We buy by open tender for a public network of grain and fertiliser depots, where filled bags are still stacked by hand. We need a palletizing robot arm with its bag gripper; the control cabinet, fence and conveyors are separate lots.

1. Supply 300 machines a year. Aim for a delivered price of €60,000 each.
2. Handle filled woven or paper bags of 25 to 50 kg, 300 to 450 mm wide, up to 750 mm long and 100 to 200 mm thick.
3. Stack 400 bags an hour, 4,000 hours a year.
4. Carry 160 kg at the tool flange, gripper included. The flange must be ISO 9409-1-125-6-M10, for grippers that we already own.
5. Place bags at any height from a pallet deck 150 mm above the floor to a stack top at 2.0 m, with bag centres 1.6 to 2.4 m from the machine's centre, on any side of it.
6. Stand within 1.7 m square on a concrete floor, which may be drilled. Total mass is at most 3.0 t, and no single lift may exceed 2.0 t.
7. Run from 400 V three-phase, drawing 9.5 kW on average at most, and from compressed air at 6 bar.
8. If power or air fails, the arm stays where it is and the bag does not fall.
9. Work in abrasive dust at 0 to 40 °C.
10. Pivot bearings, seals and air components must be open-standard sizes, so that spares can be tendered. Parts that strike pallets must be changeable singly, with hand tools.
11. The maker is a machine builder working with a jobbing iron foundry. It has no budget for dies, cannot heat-treat aluminium, and cannot grind gear teeth.

---

## What a bag and a stack ask of the arm

At 400 bags an hour, one cycle may last 9 s. A half turn at 140°/s takes 1.3 s, plus about half a second to gain and lose speed. Two half turns, the gripper's strokes and the lifts come to roughly 7.5 s.

At that speed and 2.4 m out, a 50 kg bag pulls outward with 50 × 2.443² × 2.4 = 716 N. The gripper will hang about 0.6 m below the flange. The flange must therefore rise to 2.6 m to clear a finished stack, and sink to about 0.75 m for an empty pallet.

## Four driven axes, and a flange that stays level

A six-axis arm could do this work, but bags need only position and rotation. Two extra wrist drives would cost money and add weight at the far end. I use four axes: turret (S), lower arm (L), forearm (U) and flange (T). Two levelling rods and a lever keep the flange level.

The forearm drive could sit at the elbow. Its motor and reducer weigh 26 + 66 = 92 kg, which at 1.22 m adds 1,100 N m to L. With the arm level, L's estimated load after help from springs, 6,150 − 3,000 = 3,150 N m, would become 4,250, above its rated 3,830. Both drives therefore face each other on the shoulder axis, and a 450 mm crank and rear link move the forearm.

The arms are 1,220 and 1,400 mm long, with offsets of 290 mm at the shoulder and 249 mm at the wrist. With the lower arm level and the gripper at an empty pallet, the flange reaches 2.66 m. That leaves room for a bag centre that lies up to 140 mm off the tool axis.

## Why it stands on a pedestal

Standing on the floor, the arm would lift its flange to only 2.10 m at a radius of 2.4 m. A 1,200 mm pedestal raises this to 3.30 m.

The pedestal is 1,450 mm square, welded from plate, four 150 × 8 tube legs and corner posts. Its seat is faced after welding. Two shoulder drives at peak can tip it with 2 × 9,570 = 19.1 kN m. Its weight resists with at most 25.7 kN × 0.725 m = 18.6 kN m, so twelve M20 anchors hold it down. Without the weight's help, the outermost two would each carry 19.1 / (2 × 1.325) = 7.2 kN, for which the floor must be checked.

## Drives against weight

S, L and U share one motor type, 28 N m rated and 70 N m peak; L and U also share a reducer type. At 80 per cent efficiency, L and U each give 28 × 171 × 0.8 = 3,830 N m, within their reducer's 4,410. S has a ratio of 37.34 × 172/40 = 160.6 and gives 3,590 N m against 4,900. T gives 470 against 490.

Weight asks an estimated 3,600 N m of U. It asks up to 6,150 of L, too much for the motor alone. Two nested springs pull on a pin 175 mm from the shoulder axis. With the arm level they pull about 17.9 kN at an effective lever of 167 mm, or 3,000 N m. The most they leave to L's motor is 3,450 N m, some 25° above level. A counterweight on the crank helps U.

Every motor has a brake that closes when its 24 V is cut. Polyurethane buffers stand two degrees beyond the ends of L and U. The turret and flange reducers are hollow, for cables and air.

## Iron near the shoulder, aluminium beyond the elbow

At 300 a year without dies, sand castings suit the links and housings; lower arm and forearm are cored hollow. They have 1.5° of draft and 3 mm of machining stock. Base, turret, lower arm, crank and rear link are ductile iron, which is cheap and stiff.

The forearm is A356 aluminium, at an estimated 90 kg. In iron it would gain about 148 kg; with its centre some 0.5 m from the elbow, that adds 730 N m and overloads U. Elbow lever and wrist body are A356 too. All three are ordered already aged to T6.

Pivot shafts and pins are turned from 42CrMo4 bought hardened and tempered. The levelling rods are 50 × 3 square tube with welded eyes, bored after welding to hold their centres.

## Nine pivots in fertiliser dust

Each pivot of the linkage has two standard tapered roller bearings, set by shims, with DIN lip seals and a grease nipple. The seal lips face outward, so that old grease can leave and dust stays out. Cups in aluminium have 0.09 mm of interference, because the housing expands more than the bearing.

## Holding a leaking, sagging bag

Suction cups lose their grip on dusty woven cloth and drop the bag when air fails. Instead, a comb of seven tines slides under the bag and is later drawn out past a fixed stripper.

The tines are 16 mm in 42CrMo4. A 50 kg bag puts 70 N on each, and the centre of a 450 mm bag lies 240 mm from the bar: 16.8 N m on 402 mm³, or 42 MPa from its weight alone. The top pad's 480 N adds 27 MPa; the steel yields at about 900. Each tine sits 40 mm deep in a socket and is held by one M8 screw, so it can be changed alone.

A side pad presses with 1,180 N, more than the 716 N of the slew. Toward the open ends, friction of 0.3 under both pads and the bag's weight holds 0.3 × (2 × 1,180 + 2 × 480 + 490) = 1,140 N.

The 35 kg comb arrives at 0.8 m/s with its cylinder still pushing: 11 + 17 = 28 J. Each end has a 58 J shock absorber. Ribs stiffen the corners where the posts meet their arms, because these feel every stop.

The comb frame is welded from sawn steel tube and bar. Plates and pads are laser-cut aluminium, folded where needed. Rail guides, cylinders, valves and absorbers are bought.

## Cables that turn with the arm

The harness hangs in a loop inside the pedestal and rises through the turret's hollow axis. About 1.22 m of it takes the twist, so half a turn means 150° a metre. Beyond the turret, clips hold it on both sides of each moving joint. A slip ring and rotary union serve the gripper. The encoder battery sits on its own hatch and is changed without disturbing the harness.

## Building and servicing it

The turret, its reducer and the base are joined first and set on the pedestal. Lower arm and crank go between the turret's cheeks together, and the shoulder reducers slide in from outside. Motors follow, so that their brakes hold the links. The balancer is pinned on next, then forearm, link, wrist and rods. Harness and gripper come last.

The balancer can be unpinned with both shoulder drives in place. First the arm must stand upright, and long screws through the balancer's end must take its springs' force off the pin. Four M24 threads in the base take brackets for moving the whole arm.

## Check against the brief

1. Volume: met in principle, with sand castings, stock sections and laser-cut sheet. Price: not costed; quotes for all parts must be added up before release. Four axes, shared drives, iron castings and the absence of casting dies serve it.
2. Bags: met. The gap between stripper and side pad runs from 227 to 527 mm, and the height under the top pad from about 76 to 226 mm, with its screw heads allowed for. Ends are open for length. The tines support 390 mm of a 450 mm bag.
3. Rate and duty: to be tested. The cycle estimate is about 7.5 s. At 1.6 million bags a year, the lives of bearings, reducers, springs, welds and castings are still to be worked out.
4. Payload: not yet shown. Weight asks an estimated 3,450 N m of L and 3,600 of U, close to the rated 3,830. Both must be worked out again from weighed links, with the cycle's accelerations, and 160 kg tested. The gripper is estimated at 100 kg, which leaves little above a 50 kg bag, so weigh the first one. Flange: met.
5. Working space: met for reach and full rotation. At 1.6 m over an empty pallet the forearm slopes 95° below level, within its 120°, and the arms stand 70° apart. The drawn comb stands about 765 mm behind the tool axis, so near the pedestal's corners it must point sideways.
6. Footprint: met, under 1.47 m over screw heads. Mass: an estimated 2.62 t in all and 1.70 t for the arm lift; both meet their limits, subject to weighing.
7. Voltage and air: met. Average power: to be worked out over the cycle and tested, since the motors' ratings add up to 14.8 kW.
8. Failure of power or air: brakes hold the arm, valves keep their state and tines stay under the bag. U's brake must hold 3,600 / 171 = 21 N m, which the motor's order doesn't state yet. To be tested.
9. Dust and temperature: sealed and greased, except the balancer, whose open vent holes need filters; to be tested.
10. Spares: met for the linkage's tapered rollers, the crank's 6020 and the balancer's GE35 trunnion bearings. Seal sizes are to be checked against the standard. Missed for the bearing in the balancer's eye, which is 28 mm wide where the common series has 23, and for the air components: rodless, guided and 50 mm round cylinders have no open standard for their mountings, nor have the valve terminal and the rotary union. Parts that strike pallets: met for the tines and for the stripper, whose fingers hang lowest and which is bolted on. Missed for the tine bar: it reaches 4.5 mm lower than the tines, so it can strike a pallet too, and it is welded into the comb. The bar must be bolted to the posts, with that joint worked out for bag and stops. The balancer's eye must be widened for a 23 mm bearing with separate standard seals, and the bearing's life worked out. The cylinders must become ISO 15552 types, with a separate guide for the top pad, and the valves ISO 5599-1 types. Their room and the side pad's force must be checked, and with them and the bolted bar the gripper may weigh 110 kg at most, to leave 50 for the bag. I know no open standard for the rotary union: will the buyer accept a catalogue type?
11. Maker's limits: missed for gears. The turret pinion's teeth run at about 20 m/s and the wrist's at 14, so their flanks need grinding outside. The aluminium castings, aged to T6, and the die-cut gaskets are bought too.

Reducer sizes, peak torque and the turret reducer's 23 rpm and the flange reducer's 51 need the supplier's confirmation. The turret has no hard stop. The buffers catch a creeping arm, not one at full speed, and the controller must keep the two arms 30 to 158° apart. The arm may therefore run only from a cabinet with safety-rated position and speed limits that stop S, L and U within their ranges, and the two arms within that angle, at full load. Stopping distances must be measured, and the motors may need safety-rated encoders. The first turrets need radiographs at the dome, and the first forearms about 790 mm from the elbow.

The model that follows doesn't have the bolted bar, the eye's new bearing, the vent filters, a stated brake torque or the standard air parts yet. They, the safe limits, the price and the sums and tests still open above hold up its release; the rotary union waits only for the buyer's answer.

design.py (build123d, millimetres) builds the pieces and their assembly, and ends with product, the parts list, where each made piece names the folder of its shop programs. Part 1 of 5:

FILE: design.py
"""Four-axis palletizing robot of the 160 kg class, on its pedestal, with a fork gripper for bags.

Each link has its own frame: x forward (or along the link), y to the robot's left, z up.
"""
import math
from collections import Counter, defaultdict, namedtuple
from contextlib import contextmanager
from functools import cache
from types import SimpleNamespace as Sizes

from build123d import *
from build123d.topology.shape_core import SkipClean


SHOULDER_X, SHOULDER_Z = 290, 880
ARM, FOREARM, CRANK = 1220, 1400, 450
WRIST_X, WRIST_DROP = 249, 260
TAIL_RISE = 3.5  # crank and forearm tail lie this many degrees above the forearm's line
LOW_PIN, HORN = (-360, 140), (400, 360)  # levelling pins, from shoulder or elbow, and from elbow or wrist
S_RANGE, L_RANGE, U_RANGE, T_RANGE = (-180, 180), (-45, 90), (-120, 15.5), (-360, 360)
FOLD_RANGE = (22, 158)  # between lower arm and forearm
S_POSE, L_POSE, U_POSE, T_POSE = 7, 25, -38, -7

# ---- Shop practice ----
STOCK, DRAFT = 3, 1.5  # machining stock and draft of sand castings
GRIND = 0.15  # stock on a face that is ground
PLAY, WIDE_PLAY = 0.04, 0.2  # clearance of a close pilot, and of a large or loose one
SNUG, TIGHT = 0.03, 0.05  # interference of a bearing seat or bush, and of a pin
LIGHT, SHRUNK = 0.015, 0.09  # interference where both rings of a bearing are tight, and of a cup in warmed aluminium, which holds to 80 C
SLIP, FLOAT = 0.02, 1  # clearance of a bearing ring that slides on its seat, and its room along the axis
LEAD_IN = 0.8
EDGE_BREAK, FINGER_HOLE = 0.3, 25  # cut edges that a hand meets are broken, and so are holes from this size
SEAL_STEP, SEAL_GAP = 10, 2  # a pivot's seal is so much larger than its bearing, and its shoulder keeps it so far off the cone
SHIM = 0.5  # pack between a shaft's end and its keeper, chosen to set the bearings' preload
SQUEEZE, GROOVE_W = 0.25, 1.4  # of an O-ring's cord
PITCH = {3: 0.5, 4: 0.7, 5: 0.8, 6: 1, 8: 1.25, 10: 1.5, 12: 1.75, 16: 2, 20: 2.5, 24: 3}
TAP_DRILL = {3: 2.5, 4: 3.3, 5: 4.2, 6: 5, 8: 6.8, 10: 8.5, 12: 10.2, 16: 14, 20: 17.5, 24: 21}
CLEAR = {3: 3.4, 4: 4.5, 5: 5.5, 6: 6.6, 8: 9, 10: 11, 12: 13.5, 16: 17.5, 20: 22}
HEAD = {3: (5.5, 2.5), 4: (7, 3), 5: (8.5, 4), 6: (10, 5), 8: (13, 6), 10: (16, 8), 12: (18, 10), 16: (24, 14), 20: (30, 17)}  # ISO 4762: head, key
TOOLING_HOLE = 6.6  # jig-drilled first; locates and holds a casting in every set-up
ZERO_PIN, WRIST_ZERO_PIN = 10, 6  # a gauge pin drops through two reamed holes when an axis stands at zero
NIPPLE, DRAIN, DRAIN_RING = 8, 10, (10, 2)  # threads of grease inlets and drains, and the O-ring where a drain crosses a joint face


def ring(d, count, start=0):
    return [(d / 2 * math.cos(math.radians(start + 360 * k / count)), d / 2 * math.sin(math.radians(start + 360 * k / count))) for k in range(count)]


def grid(w, h):
    return [(i * w / 2, j * h / 2) for i in (-1, 1) for j in (-1, 1)]


def pair(apart, angle=0):
    return ring(apart, 2, angle)


# ---- Pedestal (the floor's frame) ----
PEDESTAL, PEDESTAL_H = 1450, 1200
FLOOR_T, DECK_T, SEAT_T, PANEL_T = 15, 10, 25, 2
SEAT, SEAT_CLIP, SEAT_RAW = 740, 60, 30
LEG, LEG_WALL, LEG_SPAN = 150, 8, 570
POST, POST_WALL = 60, 6
POST_H = PEDESTAL_H - SEAT_T - DECK_T - FLOOR_T
POST_SPAN = PEDESTAL - 2 * PANEL_T - POST
PANEL_SCREW_Z = (-480, 0, 480)
ANCHOR_SPAN = LEG_SPAN + LEG + 90
ANCHORS = grid(ANCHOR_SPAN, LEG_SPAN) + grid(LEG_SPAN, ANCHOR_SPAN) + grid(1200, 1200)  # two stand 45 from each leg
WELL_D, LOOP_DROP, LOOP_W = 460, 760, 240  # the harness hangs in a loop under the base
HANDLE, HANDLES = (100, 50), [(-240, 215), (240, 215)]
CABLE_PORT, CABLE_PORT_D = (30, -645), 110
FLOOR_PORT_Y = -450
VENT, VENTS = (12, 65), [(-635 + 42 * column, -560 + 90 * row + 45 * (column % 2)) for column in range(6) for row in range(4 - column // 2)]

# ---- Base ----
FOOT, FOOT_T, FOOT_D, FOOT_RING_T = 700, 45, 650, 32
LIFT_HOLES = ring(586, 2, 68) + ring(586, 2, 112)  # M24, for the fork-lift brackets by which the whole arm is moved
FOOT_DOWELS, FOOT_DOWEL = [(310, 310), (-310, -310)], (16, 40)
S_DRAIN, S_DRAIN_Z, S_ZERO, S_ZERO_Z = (150, 30), 185, ring(670, 1, 190), 200  # the drain's radius and angle
FOOT_LUG = [(350, 350, 30), (235, 350, 30), (120, 270, 20), (120, 120, 20), (270, 120, 20), (350, 235, 30)]
FOOT_BOLTS = grid(620, 520) + grid(520, 620)
BARREL_D, BARREL_WALL, BASE_H, BASE_DECK_Z = 500, 20, 205, 170
DUCT_W, DUCT_Z, DUCT_WALL = 280, (40, 172), 12
TOWER_X, TOWER_H = (-520, -395), 350
TOWER_MOUTH = (236, 266)
PANEL_Z, CONNECTOR_PANEL, CONNECTOR_PANEL_T = 195, (276, 306), 6
GASKET_T, GASKET_FITTED = 3, 2.4
CONNECTOR_PANEL_SCREWS = grid(257, 250) + pair(257)
POWER_SOCKET, SIGNAL_SOCKET = (-70, -40), (-5, -40)  # size 16B heavy-duty housings: cut-out 35 x 82, holes 32 x 103
HEAVY_CUT, HEAVY_SCREWS, HEAVY_H, HEAVY_INSERT, HOOD_H = (35, 82), grid(32, 103), 28, 12, 66
TOOL_SOCKET, TOOL_SOCKET_THREAD, AIR_INLET, AIR_INLET_THREAD = (55, -50), 16, (60, -95), 20
BOARD, BOARD_T, BOARD_AT, BOARD_SCREWS, BOARD_LIFT = (120, 60), 1.6, (-30, 85), grid(110, 50), 12
BATTERY_AT, BATTERY_SCREWS = (76, 52), pair(76, 90)
HATCH, HATCH_T, HATCH_MOUTH, HATCH_SCREWS = (90, 146), 4, (66, 110), grid(66, 128)
EARTH_AT, EARTH_SPOT, EARTH_LUG_T, EARTH_WASHER_T = (85, 225), (24, 2), 1, 0.7
ZONE_SWITCH_X, ZONE_SWITCH_SCREWS, ZONE_SWITCH_LEAD = -440, pair(170, 90), (0, -60)
SADDLE, SADDLE_Z, SADDLE_SCREWS, DUCT_CLIP_X = (205, 90, 44), 66, [(-35, -97), (35, -97)], -335
SLEEVE_D, SLEEVE_BORE, SLEEVE_H, SLEEVE_SCREWS = 130, 118, 256, ring(150, 4, 45)

MAIN_MOTOR = Sizes(name="Main motor", side=180, flange=20, length=280, cap=(130, 45), spigot=114.3, screws=ring(200, 4, 45), screw=12, shaft=(35, 79), key=(10, 3.3), end_screw=12,
                   bearing=(45, 85, 19), seal=(62, 7), stator=(152, 96), sockets=(195, 258), kg=26, bought="AC servo motor 4.5 kW 400 V 28 N m, up to 4000 rpm, flange 180, shaft seal, 24 V brake, absolute encoder")
WRIST_MOTOR = Sizes(name="Wrist motor", side=130, flange=12, length=195, cap=(96, 36), spigot=110, screws=ring(145, 4, 45), screw=8, shaft=(22, 42), key=(6, 2.8), end_screw=6,
                    bearing=(30, 55, 13), seal=(42, 7), stator=(108, 66), sockets=(130, 177), kg=8.5, bought="AC servo motor 1.3 kW 400 V 8.3 N m, up to 4000 rpm, flange 130, shaft seal, 24 V brake, absolute encoder")
MOTOR_SPIGOT_H, MOTOR_SHOULDER, SOCKET_H = 6, 8, 14
# Heights run from the output face. levels: seal, first bearing, discs, second bearing, end of that bearing.
S_REDUCER = Sizes(name="S reducer", body=436, flange=(510, 50, 90), spigot=450, length=135, carrier=360, race=408, pin_ring=390, pins=52, bore=134, crank_r=135, crank_d=32, sun=170,
                  levels=(8, 18, 42, 86, 110), planets=(116, 132), screws=ring(480, 16, 1.25), screw=12, out_screws=ring(300, 12, 15), out_screw=16, ratio=37.34, kg=150, o_rings=((444, 4), (SLEEVE_D, 6)),
                  drain=ring(2 * S_DRAIN[0], 1, S_DRAIN[1]),
                  hub=Sizes(name="6830", bearing=(150, 190, 20), relief=(182, 2), seal=(160, 12), flange=210, seat=147, end=201, screws=ring(186, 8), screw=6), bought="hollow cycloidal reducer, RV-500C class, 37.34:1, 4900 N m")
ARM_REDUCER = Sizes(name="Arm reducer", body=328, flange=(370, 100, 130), spigot=None, length=130, carrier=260, race=300, pin_ring=284, pins=40, bore=56, crank_r=62, crank_d=30, sun=28,
                    levels=(8, 18, 40, 82, 104), planets=(2, 14), screws=ring(349, 16, 11.25), screw=12, out_screws=ring(200, 3, 45) + ring(200, 3, 60) + ring(200, 3, 75), out_screw=16,
                    ratio=171, kg=66, o_rings=((300, 3), (226, 3)), hub=None, bought="cycloidal reducer, RV-450E class, 171:1, 4410 N m")
T_REDUCER = Sizes(name="T reducer", body=182, flange=(222, 35, 53), spigot=182, length=68, carrier=146, race=170, pin_ring=162, pins=52, bore=48, crank_r=54, crank_d=14, sun=66,
                  levels=(6, 12, 23, 44, 55), planets=(58, 66), screws=ring(204, 6), screw=8, out_screws=ring(104, 3, 45) + ring(104, 3, 75), out_screw=10, ratio=32.54, kg=14.6,
                  o_rings=((179, 2), (45, 4)), drain=ring(104, 1, 98),
                  hub=Sizes(name="6811", bearing=(55, 72, 9), relief=(68, 1), seal=(62, 7), flange=92, seat=76, end=103, screws=ring(78, 6), screw=6), bought="hollow cycloidal reducer, RV-50C class, 32.54:1, 490 N m")
PILOT_RIM, PILOT_H, ECCENTRIC = 10, 5, 1.5
S_GEARS = Sizes(module=2.5, wheel=172, pinion=40, width=30, web=14, dish=350, hub=60, pinion_l=112)
T_GEARS = Sizes(module=2, wheel=79, pinion=36, width=16, web=9, dish=130, hub=42, pinion_l=36)
BACKLASH = 0.1

# ---- Passive pivots: tapered rollers (bore, outside, width) and lip seals (shaft, width) ----
ROD_PIVOT = Sizes(name="32007", bearing=(35, 62, 18), seal=(45, 7), width=50, cap=(92, 24), cap_screws=ring(78, 4, 45), keeper=(46, 6), screw=12)
LINK_PIVOT = Sizes(name="32010", bearing=(50, 80, 20), seal=(60, 7), width=62, head=(96, 8), head_screws=ring(78, 4, 45), head_screw=6, screw=16)
ELBOW_PIVOT = Sizes(name="32018", bearing=(90, 140, 32), seal=(100, 12), width=146, head=(156, 10), head_screws=ring(134, 6), head_screw=8, screw=20)
LEVER_PIVOT = Sizes(name="32014", bearing=(70, 110, 25), seal=(85, 12), width=125, cap=(150, 36), cap_screws=ring(132, 6), keeper=(84, 10), screw=20)
WRIST_PIVOT = Sizes(name="32014", bearing=(70, 110, 25), seal=(85, 12), width=124, head=(120, 10), head_screws=ring(103, 6), head_screw=6, screw=16)
ROLLER_BEARING, CRANK_BEARING = (35, 72, 28), (100, 150, 24)
SWIVEL_BEARING, SWIVEL_PROUD, SWIVEL_SHOULDER_D = (35, 55, 20), 2.5, 48  # its inner ring stands out on both sides
CAP_SPIGOT, CAP_T, CAP_FLOOR, PIN_SPIGOT, PIVOT_GAP, SLEEVE_FLOOR = 2, 8, 6, 20, 3, 14

# ---- Turret ----
TURRET_D, SOLE_D, TURRET_Z = 710, 540, (295, 325)
DOG_CIRCLE = 670
DOG_HOLES = ring(DOG_CIRCLE, 36, 5)  # where a cell restricts S, stop dogs go here and meet the connector tower; the full turn has none
TURRET_TOOLING = [ring(DOG_CIRCLE, 1, angle)[0] for angle in (70, 75, 80, 200, 205, 215, 220, 225, 235, 280, 285, 290)]  # those among the dog holes are tapped afterwards
TURRET_WALL = 16
# height, rear, front, right, left, and the corner radii: rear right, front right, front left, rear left
TURRET_ROWS = [(315, -298, 298, -296, 296, 290, 290, 290, 290), (430, -298, 298, -296, 296, 290, 290, 290, 290), (500, -298, 335, -296, 296, 290, 240, 240, 290),
               (600, -298, 400, -296, 296, 290, 150, 150, 290), (705, -298, 460, -296, 296, 290, 60, 60, 290)]
CRADLE_ROWS = [(430, -270, 0, -66, 250, 20, 20, 20, 235), (520, -335, 0, -66, 290, 20, 20, 20, 235), (610, -412, 0, -66, 328, 20, 20, 20, 130), (720, -420, 0, -66, 336, 20, 20, 20, 30)]
TROUGH = [(-18, 615, 40), (298, 615, 175), (298, 1100, 0), (-18, 1100, 0)]
TROUGH_BACK = [(-100, 400, 0), (-10, 400, 0), (-10, 597, 15), (326, 597, 205), (326, 1100, 0), (-100, 1100, 0)]
DOME_D, DOME_Z, GEAR_ROOM_D, GEAR_ROOM_Z, DOME_BOSS = 506, 412, 442, 392, (230, 386, 426)
CHEEK_Y, CHEEK_WEB_Y, CHEEK_R, RIGHT_CHEEK_R = (225, 302), 246, 205, 240
CARRIER_Y, MOTOR_Y = 165, 330
CASE_PILOT = 20  # so much of the S reducer's seat is bored; the rest is cast clear of its case
LEFT_CHEEK = [(SHOULDER_X, SHOULDER_Z, CHEEK_R), (20, 760, 30), (10, 500, 30), (90, 500, 30), (380, 680, 30)]
RIGHT_CHEEK = [(SHOULDER_X, SHOULDER_Z, RIGHT_CHEEK_R), (150, 650, -30), (185, 560, 30), (380, 660, 30)]
CHEEK_LUGS = [[(255, 1085, 15), (375, 1075, 15), (365, 1190, 25), (285, 1190, 25)], [(110, 940, 15), (185, 1060, 15), (95, 1110, 25), (48, 985, 25)]]
CABLE_WINDOW = [(60, 480, 18), (250, 655, 18), (60, 690, 25)]
MOTOR_BAY = [(-400, 425, 0), (150, 425, 40), (150, 800, 0), (-400, 800, 0)]
CHEEK_RIB, CHEEK_RIB_X = [(-300, 300, 0), (-170, 300, 0), (-170, 405, 0), (-250, 590, 0), (-300, 590, 0)], (146, 172)  # ties the right cheek to dome and flange
SKIRT_WINDOW = Sizes(angle=129, w=250, z=(332, 435))
FLANGE_PAD = Sizes(start=-10, sweep=50, h=12)
S_VENT = (304, 216, 383)  # radius, angle and height of the plug that lets the air out while the gear room is filled
TRUNNION = (-330, 140, 865)
EAR_Y, EAR_T = 160, 45  # from the balancer's middle
LEFT_EAR = [(TRUNNION[0], TRUNNION[2], 64), (-385, 715, 25), (-250, 680, 25), (20, 700, 25), (20, 790, 25), (-215, 815, -60)]
RIGHT_EAR = [(TRUNNION[0], TRUNNION[2], 72), (-404, 692, -10), (-445, 668, 18), (-275, 420, 18), (-225, 420, 18)]
EAR_RIBS, EAR_RIB_Y = [(-445, 666, 17), (-276, 420, 17), (-262, 420, 17), (-262, 666, 17)], -82
EAR_POCKET = [(-416, 642, 8), (-291, 470, 8), (-291, 642, 8)]
EAR_BUTTRESS, EAR_BUTTRESS_X = [(-70, 405, 0), (-112, 405, 8), (-81, 660, 0), (-70, 660, 0)], (-286, -250)
EYE_BOLT = (-445, -45, 700)  # for the turret alone, with its reducer 550 kg
EAR_THREADS = [(-160, 690), (-190, 690)]  # for the user's hose clamps
COLUMN_ROWS = [(320, -85, 25, 270, 328, 18), (560, -85, 25, 270, 340, 18), (680, -95, 30, 270, 348, 18), (750, -140, 25, 302, 385, 18), (812, -200, 10, 304, 424, 18)]
COLUMN_ROOM = [(266, 342, 3), (312, 342, 10), (324, 560, 0), (332, 680, 60), (372, 760, 10), (318, 760, 10), (286, 680, 30), (286, 600, 10), (266, 590, 0)]
ROD_BRACKET_Y = (383, 425)
ROD_BRACKET = [(SHOULDER_X + LOW_PIN[0], SHOULDER_Z + LOW_PIN[1], 52), (-120, 815, 18), (-12, 815, 18)]
BRACKET_PIN_HEAD, BRACKET_PIN_SCREWS = (82, 6), ring(64, 4, 45)
S_MOTOR_ANGLE, S_MOTOR_Z = -104, 470
S_MOTOR_AT = ring(S_GEARS.module * (S_GEARS.wheel + S_GEARS.pinion), 1, S_MOTOR_ANGLE)[0]
SHROUD_X, SHROUD_Y, SHROUD_Z, SHROUD_T = (-166, 105), (-415, -225), (432, 822), 2
SHROUD_SCREWS = [(-250, 450), (-310, 450)]
FAN, FAN_AT, FAN_SCREWS, FAN_BORE, GUARD_T = (140, 38), (-20, 530), grid(124.5, 124.5), 134, 2
CABLE_BRACKET_Y, CABLE_BRACKET_SCREWS = -20, [(135, -55), (185, -55)]
TURRET_CLIPS = {"turret clip": ("Trunk clip", 0, 462, 90), "riser clip": ("Arm clip", 160, 610, 50), "shoulder clip": ("Arm clip", 245, 770, 67)}  # x, z and slope of the harness
S_GREASE, ARM_GREASE, T_GREASE = [(-150, 100)], [(125, 0)], [(-60, 30)]  # inlets, on the motor's side; each drain lies beyond its reducer
ARM_DRAIN = (100, 120)  # radius and angle: under a planet, low when the axis stands at zero
L_ZERO, U_ZERO, ZERO_EAR_Y = 218, 222, (236, 276)  # radii: above the shoulder, and behind it
# Two cast-on rests stand level with the upper lug, so that the turret lies on three points while its sole is milled; they are milled off next
TURRET_RESTS, REST_D = [(SHOULDER_X, sum(ZERO_EAR_Y) / 2, SHOULDER_Z + L_ZERO + 17), (TRUNNION[0], TRUNNION[1] - EAR_Y - 20, TRUNNION[2] + 73)], 24
SIDE_RESTS, SIDE_REST_Y = [(340, CHEEK_Y[1], 680), (-25, 332, 380)], 429  # two more, level with the column, while the right side is milled
END_BUFFER, OVERRUN = (63, 25), 2  # L and U meet their buffers so many degrees beyond their ranges
L_HEEL, L_HEEL_SLOPE = (-46.5, 85, 170), 19  # where the balancer's lug lands
U_STOP_R, U_STOP_Y, U_DOG = 275, -198, (44, 305)  # the crank's dog: thickness and reach
STOP_BLOCK, STOP_BLOCK_X, STOP_SCREWS = (70, 70, 60), 325, grid(40, 36)
STRUT, STRUT_ROOTS = 56, {"L": 178, "U": 118}  # from each hidden buffer to the turret's front wall
APRON_BUFFERS, APRON_RIM = [(428, -82, 716), (428, 100, 716)], [(462, 298, 62), (385, 298, 0), (385, 274, 0), (434, 274, 36)]
MOTOR_PLATE_T, MOTOR_PLATE_BORE, INPUT_SCREW_Z, DOG_H, COVER_T = 17, 70, 28, 45, 6

# ---- Lower arm: place, right, left, front, rear, corner radius ----
ARM_ROWS = [(0, -122, 157, -121, 121, 22), (170, -122, 157, -134, 106, 22), (450, -122, 130, -136, 58, 22), (620, -122, 124, -134, 56, 22), (780, -122, 124, -132, 58, 22),
            (1060, -131, 131, -118, 94, 22), (ARM, -131, 131, -101, 101, 22)]
ARM_WALL, ARM_HUB_R, ARM_RIGHT_Y = 13, 125, -125
ARM_FOOT_SLOT, ARM_HEAD_SLOT = (-50, 55, 150), (80, 1045)
ARM_FOOT_ROOM = [(0, 0, 92), (140, -75, 25), (140, 55, 25)]
ARM_HAUNCH = Sizes(x=125, reach=175, floor=18, roof=14)  # the hubs' thick walls run on past the slot's end, and taper into the arm's
ELBOW_EAR_R, ELBOW_EAR_Y = 105, 135
SPRING_PIN_R, SPRING_LUG_Y, SPRING_PIN_HEAD = 175, (58, 118), (44, 7)
SPRING_SPACER_L = TRUNNION[1] - ROLLER_BEARING[2] / 2 - SPRING_LUG_Y[1]
ARM_COVER, ARM_COVER_AT, ARM_COVER_SCREWS = (180, 170), (610, 0, 62), grid(156, 146)
ARM_BUFFERS = [(225, -85, 104), (930, -55, 84)]
ARM_THREADS = (430, 132, -50)  # for the user's hose clamp
ARM_BACK_PAD, ARM_SIDE_PADS, ARM_BOSS = (985, -5, 92), [(565, 128, -35), (610, 128, -35)], (270, 85, 94)  # likewise
ARM_SIDE_WINDOW, SIDE_WINDOW = (1045, 30), (130, 56)
GUARD, ARM_GUARD_Y, FOREARM_GUARD_Y = (2, 20), -113, (-60, -50)  # rubber edge of each window
ELBOW_CLIP, ELBOW_CLIP_LIFT = (45, -66), 15  # on the shaft's head: distance before the axis, and slope

# ---- Crank, counterweight and rear link ----
LINK_Y, LINK_T, LINK_EYE_R, FORK_W = -108, 32, 60, 114
LINK_LIFT_HOLE, LINK_BOSS_R = (935, 85, 40), 58
LINK_OUTLINE = [(0, 0, 52), (330, 75, -250), (835, 75, -250), (*LINK_LIFT_HOLE[:2], LINK_BOSS_R), (1000, 20, -250), (ARM, 0, 52), (ARM - 350, -5, 220), (350, -5, 220)]
LINK_NIPPLES, FOREARM_NIPPLES = (100, 80), (235, 45)  # angles round the two eyes of each
CRANK_HUB_R, CRANK_HUB_Y = 200, (-215, -128)
CRANK_BLOCK = [(-CRANK, 0, 60), (-480, -165, 25), (-330, -165, 25), (-165, -75, 25)]
CRANK_ROOM = [(-365, -15, 10), (-305, -152, 14), (-170, -80, 14), (-315, -10, 10)]
CRANK_WEB = [(-60, 0, 160), (-CRANK, 0, 52), (-470, -160, 22)]
CRANK_TAIL = [(-440, -80, 15), (-585, -80, 15), (-585, -240, 15), (-465, -240, 25)]
WEIGHT_X, WEIGHT_Y, WEIGHT_Z = (-835, -590), (-500, -140), (-265, 0)
WEIGHT_SEAT, WEIGHT_SEAT_AT, WEIGHT_FLANGE_T, WEIGHT_SCREWS = (170, 165), (-228, -166), 35, grid(90, 100)
WEIGHT_CORNER_R, WEIGHT_CHAMFER, WEIGHT_WALL, WEIGHT_TOOLING = 215, (150, 95), 48, [(-205, -62), (-330, -62), (-330, -150)]

# ---- Forearm: place, right, left, below, above, corner radius ----
FOREARM_ROWS = [(-440, -160, -56, -16, 82, 24), (-330, -152, -30, 10, 142, 30), (-130, -90, 58, 68, 220, 42), (0, -70, 70, 76, 236, 45), (250, -73, 73, 58, 224, 45),
                (600, -78, 78, 15, 180, 45), (1000, -72, 72, -30, 126, 42), (1250, -63, 63, -60, 90, 34), (FOREARM, -58, 58, -70, 70, 28)]
FOREARM_WALL, FOREARM_HOLLOW = 13, (-325, 1325)
FOREARM_HAUNCH = Sizes(x=-130, reach=280, floor=13, roof=0)  # the floor is thicker where the tail leaves the elbow's lug
ELBOW_R = 96
ELBOW_LUG = [(0, 0, ELBOW_R), (115, 62, -45), (190, 120, 20), (-120, 135, 20), (-100, 80, -20)]
ELBOW_BLEND, ELBOW_ROOT = 25, (-100, -25, 70)  # runs all round the lug's root, from this place behind it
TIP_R = 78
TIP_LUG = [(1090, 0, 12), (1150, -108, 20), (1290, -92, 20), (1340, 0, 12)]
FOREARM_WINDOWS, FOREARM_CLIPS = [(480, 110), (1175, 24)], [(310, -112, 135), (1290, -112, 6)]

# ---- Levelling linkage ----
LEVER_Y, LEVER_HUB_Y, LEVER_HUB_R = (228, 290), 145, 84
LEVER_OUTLINE = [(0, 0, 88), (130, 100, -150), (*HORN, 48), (-230, 160, -200), (*LOW_PIN, 46), (-140, 40, -100)]
LEVER_POCKET = [(0, 0, 62), (112, 119, -150), (*HORN, 22), (-222, 135, -200), (*LOW_PIN, 20), (-128, 63, -100)]
LOWER_ROD_Y, UPPER_ROD_Y = 355, 195
ROD_TUBE, ROD_WALL, ROD_EYE_R, ROD_NECK = 50, 3, 47, 110
ROD_PLUG = (42.5, 20)  # round, so that it clears the corners and the seam of EN 10219 tube

# ---- Wrist ----
WRIST_DECK_Z, WRIST_ROOF_Z, WRIST_SEAT_Z, SKIRT = -120, -144, -185, (244, 226, -254)
WRIST_PLAN = [(100, -190, 25), (345, -190, 40), (378, -90, 40), (378, 152, 25), (100, 152, 25)]
WRIST_SIDE_Y, WRIST_BOSS_Y, WRIST_EAR_Y = (108, 156), 166, (-105, -66)
WRIST_SIDE = [(0, 0, 58), (-15, -95, 15), (40, -122, -30), (105, -168, 15), (352, -168, 15), (367, 10, -100), (370, 190, 66), (*HORN, 46), (300, 250, -130)]
WRIST_POCKET = [(90, -105, 15), (335, -105, 15), (335, 30, 40), (395, 190, 30), (385, 275, 12), (90, 45, 25)]
WRIST_RELIEFS = [[(113, -176, 10), (228, -176, 6), (194, -140, 20), (184, -114, 6), (134, -64, 6), (113, -64, 6)],
                 [(270, -176, 6), (335, -176, 25), (364, -88, 25), (364, -62, 4), (314, -116, 6), (304, -140, 20)],
                 [(113, 40, 4), (122, 40, 4), (168, 128, 100), (310, 128, 90), (362, 64, 4), (362, 142, 8), (113, 142, 8)]]
WRIST_EAR = [(0, 0, 60), (-15, -95, 15), (40, -122, -30), (105, -168, 15), (150, -140, 15)]
HOOD_ROWS = [(-135, 346, 372, -85, 150, 10), (10, 342, 366, -55, 150, 10), (170, 404, 428, 30, 150, 10), (250, 412, 436, 76, 150, 10), (330, 414, 438, 96, 150, 10)]
WRIST_PAD, WRIST_THREADS, HOOD_THREADS, CLAMP_THREADS = (65, 70, 4), [(312, 110), (325, -105)], [(372, -5, -75), (433, 85, 200)], pair(30)  # for the user's hose clamps
WRIST_CLIP, T_ZERO_Z, FLANGE_TURN = (100, -194, -80), 12, 30
TOOL_FLANGE = Sizes(d=160, t=22, circle=125, screws=ring(125, 6), dowel=ring(125, 1, 30), recess=(80, 6))  # ISO 9409-1-125-6-M10
WRIST_TUBE, UNION_D, UNION_H, UNION_SCREWS = (45, 36, 130), 66, 120, ring(82, 4, 45)

# ---- Balancer, along x from its trunnions; its inside is ----
BALANCER_D, BALANCER_X, BALANCER_WALL, BALANCER_MOUTH = 300, (-198, 285), 12, 256
TRUNNION_BLOCK, NOSE_L, NOSE_SCREWS = (90, 312, 190), 78, ring(278, 8, 22.5)
TRUNNION_HEAD, TRUNNION_SCREWS, TRUNNION_D, TRUNNION_BOSS = (112, 8), ring(94, 4, 45), 72, (56, 5)
TRUNNION_RIB_D, NOSE_BUSH, GUIDE_BUSH, BUSH_PLAY, WIPER_W = 262, (45, 55, 45), (20, 25, 25), 0.06, 7
END_COVER_SCREWS, PISTON_VENTS = ring(104, 3, 180), ring(80, 4)  # with the arm upright, longer screws in the cover's threads jack the piston and unload the pin
PISTON_D, PISTON_T, PISTON_ROD_D, PISTON_ROD_L, EYE_NECK = 250, 22, 45, 513, 75
GUIDE_D, GUIDE_L, LOCKNUT = 20, 244, (40, 58, 9)
SPRINGS = {"Outer spring": Sizes(wire=23, outer=250, coils=5, free=452), "Inner spring": Sizes(wire=17, outer=170, coils=8, free=460)}
SPRING_PIN = (SHOULDER_X - SPRING_PIN_R * math.cos(math.radians(L_POSE)) - TRUNNION[0], SHOULDER_Z + SPRING_PIN_R * math.sin(math.radians(L_POSE)) - TRUNNION[2])
PISTON_X = math.hypot(*SPRING_PIN) - EYE_NECK - PISTON_ROD_L
SPRING_FITTED = BALANCER_X[1] - PILOT_H - PISTON_X

# ---- Gripper, from the tool face: a comb slides under the bag, a side pad and a top pad hold it ----
GRIP_PLATE, GRIP_PLATE_T = (760, 600), 15
RAIL, RAIL_X, RAIL_SCREW_X = (25, 60), (-380, 460), (-355, -220, 50, 350)
RAIL_Y, RAIL_Z = (GRIP_PLATE[1] - RAIL[0]) / 2, -GRIP_PLATE_T - RAIL[1] / 2
RAIL_SCREWS = [(x, y) for x in RAIL_SCREW_X for y in (-RAIL_Y, RAIL_Y)]
# Profile rail guides of size 20, ISO 12090-1; each track's start and length
TRACK, TRACK_PITCH, TRACK_END, TRACK_HOLE, TRACK_FLOOR, TRACKS = (20, 17.5), 60, 20, 6, 9, {"Fork track": (-380, 600), "Pad track": (-60, 520)}
CARRIAGE, CARRIAGE_SCREWS = (78, 44, 30), grid(36, 32)
FORK_X, FORK_TRAVEL, FORK_ARM, FORK_CARRIAGES = -330, 400, (550, 45, 20), (400, 500)
FORK_Z = -GRIP_PLATE_T - CARRIAGE[2] - FORK_ARM[2]
FORK_SHAFT, FORK_TUBE, FORK_POST_Y, FORK_POST_L = (25, 690), 40, 205, 500
FORK_WALL, FORK_POST_WALL, TINE_SOCKET, FORK_LUG_T = 4, 5, 40, 15
FORK_RIB = Sizes(t=10, depth=30, leg=80, nose=6, snipe=8, knee_r=30, taper_r=100, overrun=15)  # under each fork arm, from its post to its last carriage
FORK_RUNG_Z, TINE_BAR, TINE, TINE_PITCH, TINES = (-45, -215), (50, 25, 690), (16, 445), 100, 7
TINE_Z = FORK_Z - FORK_POST_L - TINE_BAR[1] / 2
FORK_LUG, CYLINDER_FOOT, CYLINDER_Y = (54, FORK_RUNG_Z[0]), (665, 5), 100  # from the heads of the fork's posts
CYLINDER_L = math.dist(FORK_LUG, CYLINDER_FOOT)
FORK_STROKE = math.dist((FORK_LUG[0] - FORK_TRAVEL, FORK_LUG[1]), CYLINDER_FOOT) - CYLINDER_L
CYLINDER_STROKE, CYLINDER_SPARE = 410, 5  # the fork meets its stops before the piston meets a cap
CYLINDER_PORTS, CYLINDER_ROOM = (44, 88 + CYLINDER_STROKE), (56, 76 + CYLINDER_STROKE)
CLEVIS_SCREWS, CLEVIS_BORE, CLEVIS_W, E_CLIP = pair(62), 16, 32, (12, 23, 1.3)  # DIN 6799: groove, outside and thickness
E_CLIP_Z = -CLEVIS_W / 2 - WIDE_PLAY - E_CLIP[2]
# A striker on the left fork arm runs between two blocks, each with a shock absorber whose body lies just behind the block's face.
# The fork's 35 kg at 0.8 m/s and the cylinder's push bring 28 J of the 58 that an absorber takes
ABSORBER = Sizes(thread=20, pitch=1.5, length=73, rod=6, stroke=15, setback=1)
ABSORBER_BLOCK, ABSORBER_SCREWS, ABSORBER_Y, ABSORBER_DROP = (40, 65), grid(22, 22), 158, CARRIAGE[2] + FORK_ARM[2] / 2
STRIKER, STRIKER_X = (30, 40), 105
STOP_FACES_X = (STRIKER_X + STRIKER[0] / 2, STRIKER_X - STRIKER[0] / 2 - FORK_TRAVEL)
WALL_T, WALL_BEND, WALL_RELIEF, WALL_CORNER_R, WALL_TOP = 8, 12, 5, 2, -150  # stripper and side pad
STRIPPER_X, STRIPPER_W, STRIPPER_FLANGE, STRIPPER_SCREW_X = -298, 2 * RAIL_Y - RAIL[0], (228, -330), (38, 123, 208)
FINGER_DROP, TINE_SLOT = 15, 26  # the stripper reaches down between the tines
RIB, RIB_Y, RIB_SCREWS = (40, 20, 400), 239, [(0, WALL_TOP - 25 - 70 * k) for k in range(6)]  # behind the stripper, outside the fork's posts
SUNK_HEAD = 2.24  # ISO 10642: the head's diameter over the thread's
SIDE_PAD_X, SIDE_PAD_W, SIDE_PAD_EDGE, SIDE_PAD_REACH, PAD_CARRIAGES = -63, STRIPPER_W - 2 * CARRIAGE[2], TINE_Z + 28, 210, (60, 170)  # its edge clears the pick-up rollers
RODLESS, RODLESS_AT, RODLESS_STROKE = (650, 80), (55, -125), 300  # opens the side pad from 227 to 527
RODLESS_SCREWS, RODLESS_PORTS, DRIVER_Z, DRIVER_SCREWS = grid(614, 50), [(300, -25), (300, -55)], -172, pair(40)
TOP_PAD, PAD_T, TOP_PAD_X, TOP_PAD_DROP = (150, 480), 5, -148, 65
GUIDED, GUIDED_STROKE, GUIDED_FACE, GUIDED_SCREWS, GUIDED_PORTS = (48, 130, 230), 150, -250, grid(28, 110), [(20, -28), (20, -56)]  # the top pad's cylinder
SWITCH, BAG_SWITCH = (8, 28, 7), (50, -190)  # magnetic end switches on the cylinders
VALVE, VALVE_AT, VALVE_SCREWS, HOSE_PORT, HOSE_PORT_AT = (110, 150, 68), (250, 190), grid(90, 166), (76, 100), (263, 185)

# PU hoses, outside and bore. The main one loses 0.3 bar at the 660 Nl/min that the fork draws, and no more for both pads together
HOSES = {"main": (14, 10), "fork": (10, 7), "side": (10, 7), "top": (6, 4)}
CLIP_D, CLIP_T = {"Trunk clip": 38, "Arm clip": 23, "Hose clip": 15}, 2


# ======== Work planes: z points out of the metal ========
def top(x, y, z):
    return Plane((x, y, z), x_dir=(1, 0, 0), z_dir=(0, 0, 1))


def under(x, y, z):
    return Plane((x, y, z), x_dir=(1, 0, 0), z_dir=(0, 0, -1))


def left(x, y, z):
    return Plane((x, y, z), x_dir=(1, 0, 0), z_dir=(0, 1, 0))


def right(x, y, z):
    return Plane((x, y, z), x_dir=(1, 0, 0), z_dir=(0, -1, 0))


def front(x, y, z):
    return Plane((x, y, z), x_dir=(0, 1, 0), z_dir=(1, 0, 0))


def rear(x, y, z):
    return Plane((x, y, z), x_dir=(0, -1, 0), z_dir=(-1, 0, 0))


def on(plane, x=0, y=0, z=0, turn=0):
    return Plane(plane.location * Pos(x, y, z) * Rot(0, 0, turn))


def spoke(plane, r, angle):
    """The plane that faces outward from this one's z, at a radius and an angle."""
    return Plane(plane.location * Rot(0, 0, angle) * front(r, 0, 0).location)


def at(frame, plane=Plane.XY):
    return Plane(frame * plane.location)


def mirrored(points):
    """The same points, seen from the other side."""
    return [(x, -y) for x, y in points]


def back(plane, depth=0):
    """The plane that faces the other way, so far behind this one."""
    return Plane(plane.offset(-depth).origin, x_dir=plane.x_dir, z_dir=-plane.z_dir)


# ======== Sketches ========
def joined(arcs):
    """A face from arcs (start, middle, end) and single points, with straight lines between them."""
    edges = []
    for arc, following in zip(arcs, arcs[1:] + arcs[:1]):
        if len(arc) == 3:
            edges.append(Edge.make_three_point_arc(*arc))
        if (following[0] - arc[-1]).length > 1e-6:
            edges.append(Edge.make_line(arc[-1], following[0]))
    face = Face(Wire(edges))
    return face if face.normal_at().Z > 0 else -face


def rounded(corners):
    """A polygon of corners (u, v, radius)."""
    points, arcs = [Vector(u, v) for u, v, _ in corners], []
    for k, (_, _, r) in enumerate(corners):
        p = points[k]
        a, b = (points[k - 1] - p).normalized(), (points[(k + 1) % len(points)] - p).normalized()
        half = math.radians(a.get_angle(b)) / 2
        arcs.append([p + a * (r / math.tan(half)), p + (a + b).normalized() * (r / math.sin(half) - r), p + b * (r / math.tan(half))] if r else [p])
    return joined(arcs)


def oblong(u0, u1, v0, v1, r):
    return rounded([(u0, v0, r), (u1, v0, r), (u1, v1, r), (u0, v1, r)])


def centred(w, h, r, u=0, v=0):
    return oblong(u - w / 2, u + w / 2, v - h / 2, v + h / 2, r)


def disc(d, u=0, v=0):
    return Face(Wire.make_circle(d / 2, top(u, v, 0)))


def belt(circles):
    """The outline that runs anticlockwise round circles (u, v, radius); a negative radius rounds a hollow corner at (u, v)."""
    ways = [math.atan2(b[1] - a[1], b[0] - a[0]) - math.acos((max(a[2], 0) - max(b[2], 0)) / math.dist(a[:2], b[:2])) for a, b in zip(circles, circles[1:] + circles[:1])]
    arcs = []
    for k, (u, v, r) in enumerate(circles):
        sweep = (ways[k] - ways[k - 1]) % math.tau - (math.tau if r < 0 else 0)
        spokes = [Vector(r, 0).rotate(Axis.Z, math.degrees(ways[k - 1] + sweep * t)) for t in (0, 0.5, 1)]
        centre = Vector(u, v) - spokes[1] / math.cos(sweep / 2) if r < 0 else Vector(u, v)
        arcs.append([centre + spoke for spoke in spokes])
    return joined(arcs)


def gear_outline(module, teeth, beyond=0):
    """Involute spur teeth of 20 degrees, the first on +x."""
    pitch_r, pressure = module * teeth / 2, math.radians(20)
    base_r, root_r, tip_r = pitch_r * math.cos(pressure), pitch_r - 1.25 * module, pitch_r + module + beyond

    def flank(r, side, k):
        slope = math.acos(min(base_r / r, 1))
        half = (math.pi * module / 2 - BACKLASH) / (2 * pitch_r) + math.tan(pressure) - pressure - math.tan(slope) + slope
        return Vector(r, 0).rotate(Axis.Z, 360 * k / teeth + side * math.degrees(half))

    return joined([[flank(r, side, k) for r in (root_r, pitch_r, tip_r)[::-side]] for k in range(teeth) for side in (-1, 1)])


# ======== Cast forms ========
def slab(sketch, z0, z1, edge=0, parting=None, plane=Plane.XY):
    """The sketch from z0 to z1, drafted away from the parting (the middle if none is given), with rounded far edges."""
    parting = (z0 + z1) / 2 if parting is None else parting
    halves = []
    for height in (z1 - parting, z0 - parting):
        if height:
            half = Solid.extrude(sketch, (0, 0, abs(height)))
            half = half.draft([f for f in half.faces() if abs(f.normal_at().Z) < 0.5], Plane.XY, DRAFT)
            if edge:
                half = half.fillet(edge, half.edges().group_by(Axis.Z)[-1])
            halves.append(half if height > 0 else half.mirror(Plane.XY))
    return plane.offset(parting) * (halves[0].fuse(halves[1]) if halves[1:] else halves[0])


def side_slab(sketch, y0, y1, edge=0, parting=None):
    """A slab whose sketch lies in x and z."""
    return slab(sketch, -y1, -y0, edge, None if parting is None else -parting, Plane.XZ)


def prism(sketch, z0, z1, plane=Plane.XY):
    return plane.offset(z0) * Solid.extrude(sketch, (0, 0, z1 - z0))


def side_prism(sketch, y0, y1):
    return prism(sketch, -y1, -y0, Plane.XZ)


def even(rows, count, span=None):
    """Rows at even steps, on curves through the given ones that never overshoot them."""
    rates = [[(v - u) / (b[0] - a[0]) for u, v in zip(a, b)] for a, b in zip(rows, rows[1:])]
    slopes = [rates[0], *([2 * p * q / (p + q) if p * q > 0 else 0 for p, q in zip(a, b)] for a, b in zip(rates, rates[1:])), rates[-1]]
    start, end = span or (rows[0][0], rows[-1][0])
    for i in range(count):
        x = start + (end - start) * i / (count - 1)
        k = max(j for j in range(len(rows) - 1) if rows[j][0] <= x)
        h = rows[k + 1][0] - rows[k][0]
        t = (x - rows[k][0]) / h
        yield [(1 + 2 * t) * (1 - t) ** 2 * a + t * (1 - t) ** 2 * h * p + t * t * (3 - 2 * t) * b + t * t * (t - 1) * h * q for a, b, p, q in zip(rows[k], rows[k + 1], slopes[k], slopes[k + 1])]


def blended(corners):
    """A section for a loft: the outline of rounded(), with cubic curves for its arcs."""
    edges = rounded(corners).outer_wire().order_edges()
    return Wire([e if e.geom_type == GeomType.LINE else Edge.make_bezier(e @ 0, e @ 0 + e % 0 * (0.352 * e.length), e @ 1 - e % 1 * (0.352 * e.length), e @ 1) for e in edges])


def beam(rows, pull, wall=0, span=None, haunch=None):
    """A link lofted along x, drafted for a pull along "y" or "z"; with a wall, the room inside it, whose floor and roof swell at a haunch."""
    sections, slope = [], math.tan(math.radians(DRAFT))
    for x, y0, y1, z0, z1, r in even(rows, 17, span):
        y0, y1, z0, z1, r = y0 + wall, y1 - wall, z0 + wall, z1 - wall, r - wall
        if haunch and abs(x - haunch.x) < haunch.reach:
            swell = math.cos(math.pi / 2 * (x - haunch.x) / haunch.reach) ** 2
            z0, z1 = z0 + swell * haunch.floor, z1 - swell * haunch.roof
        if pull == "z":
            corners = [(y0 - slope * z0, z0, r), (y1 + slope * z0, z0, r), (y1, 0, 0), (y1 - slope * z1, z1, r), (y0 + slope * z1, z1, r), (y0, 0, 0)]
        else:
            y, lean = (y0 + y1) / 2, slope * (y1 - y0) / 2
            corners = [(y0, z0 + lean, r), (y, z0, 0), (y1, z0 + lean, r), (y1, z1 - lean, r), (y, z1, 0), (y0, z1 - lean, r)]
        sections.append(Plane.YZ.offset(x) * blended(corners))
    return Solid.make_loft(sections)


def upright(rows, wall=0, span=None):
    """A body lofted along z; with a wall, the room inside it."""
    sections = []
    for z, x0, x1, y0, y1, *radii in even(rows, 9, span):
        corners = [(x0 + wall, y0 + wall), (x1 - wall, y0 + wall), (x1 - wall, y1 - wall), (x0 + wall, y1 - wall)]
        sections.append(Plane.XY.offset(z) * blended([(*c, r - wall) for c, r in zip(corners, radii * 4)]))
    return Solid.make_loft(sections)


def spun(corners, plane=Plane.XY):
    """A body of revolution about the plane's z, from corners (radius, height, corner radius)."""
    return plane * Solid.revolve(Plane.XZ * rounded([(*c, 0)[:3] for c in corners]), 360, Axis.Z)


def tube(outside, inside, z0, z1, plane=Plane.XY):
    return spun([(inside / 2, z0), (outside / 2, z0), (outside / 2, z1), (inside / 2, z1)], plane)


# ======== Machined features: each cuts the part that is being built, and is listed for its programs ========
FEATURES, BATCHES = [], []


def cut(*cutters):
    if BATCHES:
        BATCHES[-1].extend(cutters)
    else:
        with SkipClean():
            add(list(cutters), mode=Mode.SUBTRACT, clean=False)


@contextmanager
def machining():
    """The features inside are taken off the part in one go."""
    BATCHES.append([])
    yield
    cut(*BATCHES.pop())


def feature(kind, plane, points, cutter, **sizes):
    FEATURES.append(Sizes(kind=kind, plane=plane, points=list(points), **sizes))
    cut(*(on(plane, *p) * cutter for p in points))


def faced(plane, d, points=((0, 0),), stock=STOCK + 1, hollow=0, spot=False):
    """A round face, cut down to the plane; hollow: the opening in its middle; spot: plunged with a cutter of its own size."""
    feature("face", plane, points, tube(d, 0, 0, stock), d=d, stock=stock, hollow=hollow, spot=spot or d <= 26)


def milled_flat(plane, w, h, stock=STOCK + 1):
    feature("flat", plane, [(0, 0)], prism(centred(w, h, 10), 0, stock), w=w, h=h, stock=stock)


def bored(plane, d, depth, cored=0, lead=LEAD_IN, points=((0, 0),), finish=None):
    """A seat with its lead-in; cored: the hole that is there before; finish: how far the last cut goes, if two seats are bored in line."""
    mouth = [(d / 2, -lead), (d / 2 + lead, 0), (d / 2 + lead, 0.01)] if lead else [(d / 2, 0.01)]
    feature("bore", plane, points, spun([(0, -depth), (d / 2, -depth), *mouth, (0, 0.01)]), d=d, depth=depth, cored=cored, lead=lead, finish=depth if finish is None else finish)


def line_bored(near, width, d, depths, cored=0):
    """Both ears of a fork: each is roughed from its own side, and one pass from the far side finishes the two."""
    bored(near, d, depths[0], cored, finish=0)
    bored(back(near, width), d, depths[1], cored, finish=width + 0.5)


def spigot(plane, d, height, outside):
    """A pilot whose top is the plane, left standing by cutting round it."""
    cutter = spun([(d / 2, -height), (outside / 2, -height), (outside / 2, 0.01), (d / 2 - LEAD_IN - 0.01, 0.01), (d / 2, -LEAD_IN)])
    feature("spigot", plane, [(0, 0)], cutter, d=d, depth=height, outside=outside)


def drill_point(d, jig=False):
    """140 degree carbide drills on the mill, 118 degree ones in a drilling jig."""
    return d / 2 * math.tan(math.radians(31 if jig else 20))


def drilled(plane, points, d, depth, jig=False, kind="drill"):
    feature(kind, plane, points, spun([(0, -depth - drill_point(d, jig)), (d / 2, -depth), (d / 2, 0.5), (0, 0.5)]), d=d, depth=depth, jig=jig)


def tooling_holes(plane, points, depth, sunk=0):
    """sunk: a counterbore takes the fixture screw's head out of the cutter's way."""
    drilled(plane, points, TOOLING_HOLE, depth, True, "tooling")
    if sunk:
        drilled(plane, points, 18, sunk, True, "tooling")


def reamed(plane, points, d, depth, jig=False):
    pilot, sized = round(d) - 0.2, depth + 1.5 * jig
    cutter = spun([(0, -depth - 2 - drill_point(pilot, jig)), (pilot / 2, -depth - 2), (pilot / 2, -sized), (d / 2, -sized), (d / 2, 0.5), (0, 0.5)])
    feature("ream", plane, points, cutter, d=d, depth=depth, pilot=pilot, drilled=depth + 2, jig=jig)

def countersunk(plane, points, screw, depth):
    d, mouth = CLEAR[screw], SUNK_HEAD * screw
    cutter = spun([(0, -depth), (d / 2, -depth), (d / 2, (d - mouth) / 2), (mouth / 2 + 0.5, 0.5), (0, 0.5)])
    feature("sink", plane, points, cutter, d=d, depth=depth, mouth=mouth, jig=True)


def tapped(plane, points, d, depth, jig=False, deep=None, fine=None):
    """fine: the pitch, if it isn't the coarse one."""
    core, deep = d - fine if fine else TAP_DRILL[d], deep or depth + 2 * PITCH[d]
    cutter = spun([(0, -deep - drill_point(core, jig)), (core / 2, -deep), (core / 2, -depth), (d / 2, -depth), (d / 2, 0.5), (0, 0.5)])
    feature("tap", plane, points, cutter, d=d, depth=depth, pilot=core, drilled=deep, jig=jig, fine=fine)


def cone_depth(pivot):
    """From a sealed face of an eye to its bearing."""
    return pivot.seal[1] + SEAL_GAP


def bearing_seats(plane, pivot, capped=False, cored=True, grip=SNUG):
    """Two opposed seats with a shoulder between them. Before each lies the wider seat of its seal, or on the plane's side a cap."""
    _, outside, width = pivot.bearing
    neck = outside - 8
    for face, sealed, beyond in ((plane, not capped, 1), (back(plane, pivot.width), True, 0)):
        bored(face, neck, pivot.width / 2 + beyond, neck - 2 * STOCK if cored else 0, 0)
        if sealed:
            bored(face, outside + SEAL_STEP - TIGHT, pivot.seal[1], neck)
            bored(face.offset(-pivot.seal[1]), outside - grip, SEAL_GAP + width, neck)
        else:
            bored(face, outside - grip, CAP_SPIGOT + width, neck)
            tapped(face, pivot.cap_screws, 6, 14)


def hub_seats(plane, hub, cored=0):
    """For a centre gear's bearing and the seal behind it; the relief between them leaves a shoulder for the outer ring alone."""
    (_, outside, width), (relief_d, relief_h), (seal_d, seal_w) = hub.bearing, hub.relief, hub.seal
    bored(plane, outside + SLIP, width, cored)
    bored(plane.offset(-width), relief_d, relief_h, cored, 0)
    bored(plane.offset(-width - relief_h), seal_d - TIGHT, seal_w, cored)


def drain_way(face, r, angle, outlet):
    """From a reducer's output face in to a cross hole, whose mouth takes the plug."""
    start = on(face, *ring(2 * r, 1, angle)[0]).origin
    drilled(face, ring(2 * r, 1, angle), TAP_DRILL[DRAIN], (start - outlet.origin).dot(face.z_dir) + 3)
    tapped(outlet, [(0, 0)], DRAIN, 14, jig=True, deep=round((outlet.origin - start).dot(outlet.z_dir)) - 2)


def pin_seat(plane):
    """The seat of a hollow pin, and the thread for the screw through it."""
    bored(plane, ROD_PIVOT.bearing[0], PIN_SPIGOT + 1)
    tapped(plane.offset(-PIN_SPIGOT - 1), [(0, 0)], 12, 26)


def lathe_section(outside, inside=(), start=0, edge=LEAD_IN, tip=0):
    """The half section of a turned piece, from steps (diameter, length) along z; every outer corner is chamfered, the last by tip if that is given."""
    def chain(steps, way):
        points, z = [], start
        for k, (d, length) in enumerate(steps):
            r = d / 2
            first = d and (k == 0 or way * (d - steps[k - 1][0]) > 2 * edge)
            last = d and (k == len(steps) - 1 or way * (d - steps[k + 1][0]) > 2 * edge)
            points += [(r - way * edge, z), (r, z + edge)] if first else [(r, z)]
            z += length
            points += [(r, z - edge), (r - way * edge, z)] if last else [(r, z)]
        return points

    outer, inner = chain(outside, 1), chain(inside or [(0, sum(length for _, length in outside))], -1)
    if tip:
        r, z = outside[-1][0] / 2, outer[-1][1]
        outer[-2:] = [(r, z - tip), (r - tip, z)]
    FEATURES.append(Sizes(kind="turn", outer=outer, inner=inner))
    points = outer + inner[::-1]
    corners = [p for k, p in enumerate(points) if p[0] or points[k - 1][0] or points[(k + 1) % len(points)][0]]
    return Plane.XZ * rounded([(r, z, 0) for r, z in corners])


def clip_screw(kind):
    """Where a P-clip's screw stands beside its bundle."""
    return [(0, CLIP_D[kind] / 2 + 11)]


# ======== Faces that two pieces share ========
PANEL_FACE = rear(TOWER_X[0], 0, PANEL_Z)
ZONE_SWITCH_FACE = top(ZONE_SWITCH_X, 0, TOWER_H)
S_MOTOR_FACE = top(*S_MOTOR_AT, S_MOTOR_Z)
CARRIER_FACES = [left(SHOULDER_X, CARRIER_Y, SHOULDER_Z), right(SHOULDER_X, -CARRIER_Y, SHOULDER_Z)]
EAR_FACES = [left(*TRUNNION).offset(EAR_Y + EAR_T), right(*TRUNNION).offset(EAR_Y + EAR_T)]
SWIVEL_FACES = [left(0, TRUNNION_BLOCK[1] / 2, 0), right(0, -TRUNNION_BLOCK[1] / 2, 0)]
BRACKET_FACE = left(SHOULDER_X + LOW_PIN[0], ROD_BRACKET_Y[1], SHOULDER_Z + LOW_PIN[1])
SHROUD_FACE = rear(SHROUD_X[0] + SHROUD_T, 0, 0)
SPRING_PIN_FACE, SPRING_HEAD_FACE = left(0, SPRING_LUG_Y[1], SPRING_PIN_R), right(0, SPRING_LUG_Y[0] + STOCK, SPRING_PIN_R)
SPRING_LUG_T = SPRING_LUG_Y[1] - SPRING_LUG_Y[0] - STOCK
ARM_BOSS_FACES = [top(*ARM_BOSS), *(left(*spot) for spot in ARM_SIDE_PADS)]
FORK_FACE = left(-CRANK, LINK_Y + FORK_W / 2, 0)
TAIL_FACE = Plane(Rot(0, TAIL_RISE, 0) * FORK_FACE.location)
WEIGHT_FACE = rear(WEIGHT_X[1], *WEIGHT_SEAT_AT)
ROD_HALF = ROD_PIVOT.width / 2 + PIVOT_GAP
LEVER_PIN_FACES = [left(LOW_PIN[0], LOWER_ROD_Y - ROD_HALF, LOW_PIN[1]), right(HORN[0], UPPER_ROD_Y + ROD_HALF, HORN[1])]
LEVER_CAP_FACE = left(0, LEVER_HUB_Y + LEVER_PIVOT.width, 0)
HORN_FACE = left(HORN[0], UPPER_ROD_Y - ROD_HALF, HORN[1])
WRIST_DECK = top(WRIST_X, 0, WRIST_DECK_Z)
T_MOTOR_FACE = on(WRIST_DECK, 0, -T_GEARS.module * (T_GEARS.wheel + T_GEARS.pinion) / 2)
FAN_FACE = right(FAN_AT[0], SHROUD_Y[0], FAN_AT[1])
BRACKET_CLIPS = [(name, kind, on(left(x, CABLE_BRACKET_Y, z), turn=-slope)) for name, (kind, x, z, slope) in TURRET_CLIPS.items()]
ELBOW_CLIP_FACE = on(on(under(0, 0, -ELBOW_PIVOT.head[1]), turn=ELBOW_CLIP[1]), -ELBOW_CLIP[0])
EARTH_FACE = rear(TOWER_X[1] - DUCT_WALL - EARTH_SPOT[1], *EARTH_AT)
OUTLETS = {"S": spoke(top(0, 0, S_DRAIN_Z), BARREL_D / 2 - 1, S_DRAIN[1]), "L": spoke(left(0, CARRIER_Y - 24, 0), ARM_HUB_R, ARM_DRAIN[1]),
           "U": spoke(right(0, 17 - CARRIER_Y, 0), CRANK_HUB_R, -ARM_DRAIN[1])}
S_VENT_FACE = spoke(top(0, 0, S_VENT[2]), *S_VENT[:2])
LINK_INLETS = [spoke(right(x, 0, 0), LINK_EYE_R, angle) for x, angle in zip((0, ARM), LINK_NIPPLES)]
FOREARM_INLETS = [spoke(right(x, 0, 0), r, angle) for x, r, angle in zip((0, FOREARM), (ELBOW_R, TIP_R), FOREARM_NIPPLES)]
STOP_LUG_FACE = right(STOP_BLOCK_X, -CHEEK_Y[1] + 24, SHOULDER_Z + U_STOP_R)
STOP_BLOCK_FACE = left(STOP_BLOCK_X, -CHEEK_Y[0] - 4, SHOULDER_Z + U_STOP_R)
ARM_BACK = Pos(SHOULDER_X, 0, SHOULDER_Z) * Rot(0, L_RANGE[0] - OVERRUN - 90, 0)
CRANK_ENDS = [Pos(SHOULDER_X, 0, SHOULDER_Z) * Rot(0, TAIL_RISE - u, 0) for u in (U_RANGE[0] - OVERRUN, U_RANGE[1] + OVERRUN)]
U_DOG_FACE = at(CRANK_ENDS[0].inverse(), front(STOP_BLOCK_X - STOP_BLOCK[0] / 2 - END_BUFFER[1], U_STOP_Y, SHOULDER_Z + U_STOP_R))
STRUT_FACES = {"L": at(ARM_BACK * Pos(L_HEEL) * Rot(0, L_HEEL_SLOPE, 0), front(-END_BUFFER[1], 0, 0)), "U": at(CRANK_ENDS[1], U_DOG_FACE.offset(-U_DOG[0] - END_BUFFER[1]))}
DUCT_CLIP = top(DUCT_CLIP_X, 0, SADDLE_Z + COVER_T)
HOSE_CLIPS = {"hose clip": ("Hose clip", under(100, 58, -GRIP_PLATE_T)), "feed clip": ("Arm clip", under(200, 5, -GRIP_PLATE_T))}
ABSORBER_SEATS = [on(top(x + way * ABSORBER_BLOCK[0] / 2, ABSORBER_Y, -GRIP_PLATE_T), turn=90 - 90 * way) for x, way in zip(STOP_FACES_X, (1, -1))]
STOP_FACE, BLOCK_CLIP = rear(-ABSORBER_BLOCK[0] / 2, 0, -ABSORBER_DROP), under(0, 7, -ABSORBER_BLOCK[1])
FORK_TRACKS = [under(0, y, -GRIP_PLATE_T) for y in (-FORK_POST_Y, FORK_POST_Y)]
RAIL_FACES = [left(0, -STRIPPER_W / 2, RAIL_Z), right(0, STRIPPER_W / 2, RAIL_Z)]


# ======== Castings. Each ..._casting() is the piece as poured: its outer body and its cored rooms ========
Casting = namedtuple("Casting", "body rooms")


def poured(casting):
    with SkipClean():
        add(casting.body, clean=False)
        if casting.rooms:
            add(casting.rooms, mode=Mode.SUBTRACT, clean=False)


def cored_bore(d, x, y0, y1):
    return side_prism(disc(d - 2 * STOCK, x), y0, y1)


@cache
def base_casting():
    r, rear_x = BARREL_D / 2, TOWER_X[0]
    with BuildPart() as body:
        add(spun([(0, -STOCK), (FOOT_D / 2, -STOCK), (FOOT_D / 2 - 1, FOOT_RING_T, 8), (r + 2, FOOT_RING_T, 18), (r - 2, BASE_H + STOCK, 10), (0, BASE_H + STOCK)]))
        with PolarLocations(0, 4):
            add(slab(rounded(FOOT_LUG), -STOCK, FOOT_T + 2, 8, -STOCK))
        add(prism(oblong(-DUCT_W / 2 + 2, DUCT_W / 2 - 2, DUCT_Z[0] + 2, DUCT_Z[1], 12), TOWER_X[1] - 20, -150, Plane.YZ))
        add(slab(oblong(-DUCT_W / 2 - 2, DUCT_W / 2 + 2, DUCT_Z[0] - 2, TOWER_H + 5, 14), rear_x, TOWER_X[1], 10, rear_x, Plane.YZ))
        add(slab(disc(30, *S_ZERO[0]), DUCT_Z[1] - 4, S_ZERO_Z, 3, DUCT_Z[1] - 4))
    inside = TOWER_MOUTH[0] / 2
    with BuildPart() as room:
        add(spun([(0, -20), (r - BARREL_WALL, -20), (r - BARREL_WALL - 5, BASE_DECK_Z - STOCK, 20), (SLEEVE_D / 2 - STOCK, BASE_DECK_Z - STOCK), (SLEEVE_D / 2 - STOCK, BASE_H + 20), (0, BASE_H + 20)]))
        add(prism(oblong(-inside - 6, inside + 6, DUCT_Z[0] + DUCT_WALL + 2, DUCT_Z[1] - DUCT_WALL, 12), TOWER_X[1] - 30, -150, Plane.YZ))
        add(prism(oblong(-inside - 9, inside + 9, DUCT_Z[0] + DUCT_WALL, TOWER_H - 18, 12), TOWER_X[0] + 20, TOWER_X[1] - DUCT_WALL, Plane.YZ))
        add(prism(centred(*TOWER_MOUTH, 15), -30, 20, PANEL_FACE))
        add(tube(EARTH_SPOT[0], 0, -EARTH_SPOT[1], GRIND, EARTH_FACE), mode=Mode.SUBTRACT)
    return Casting(body.part, [room.part])
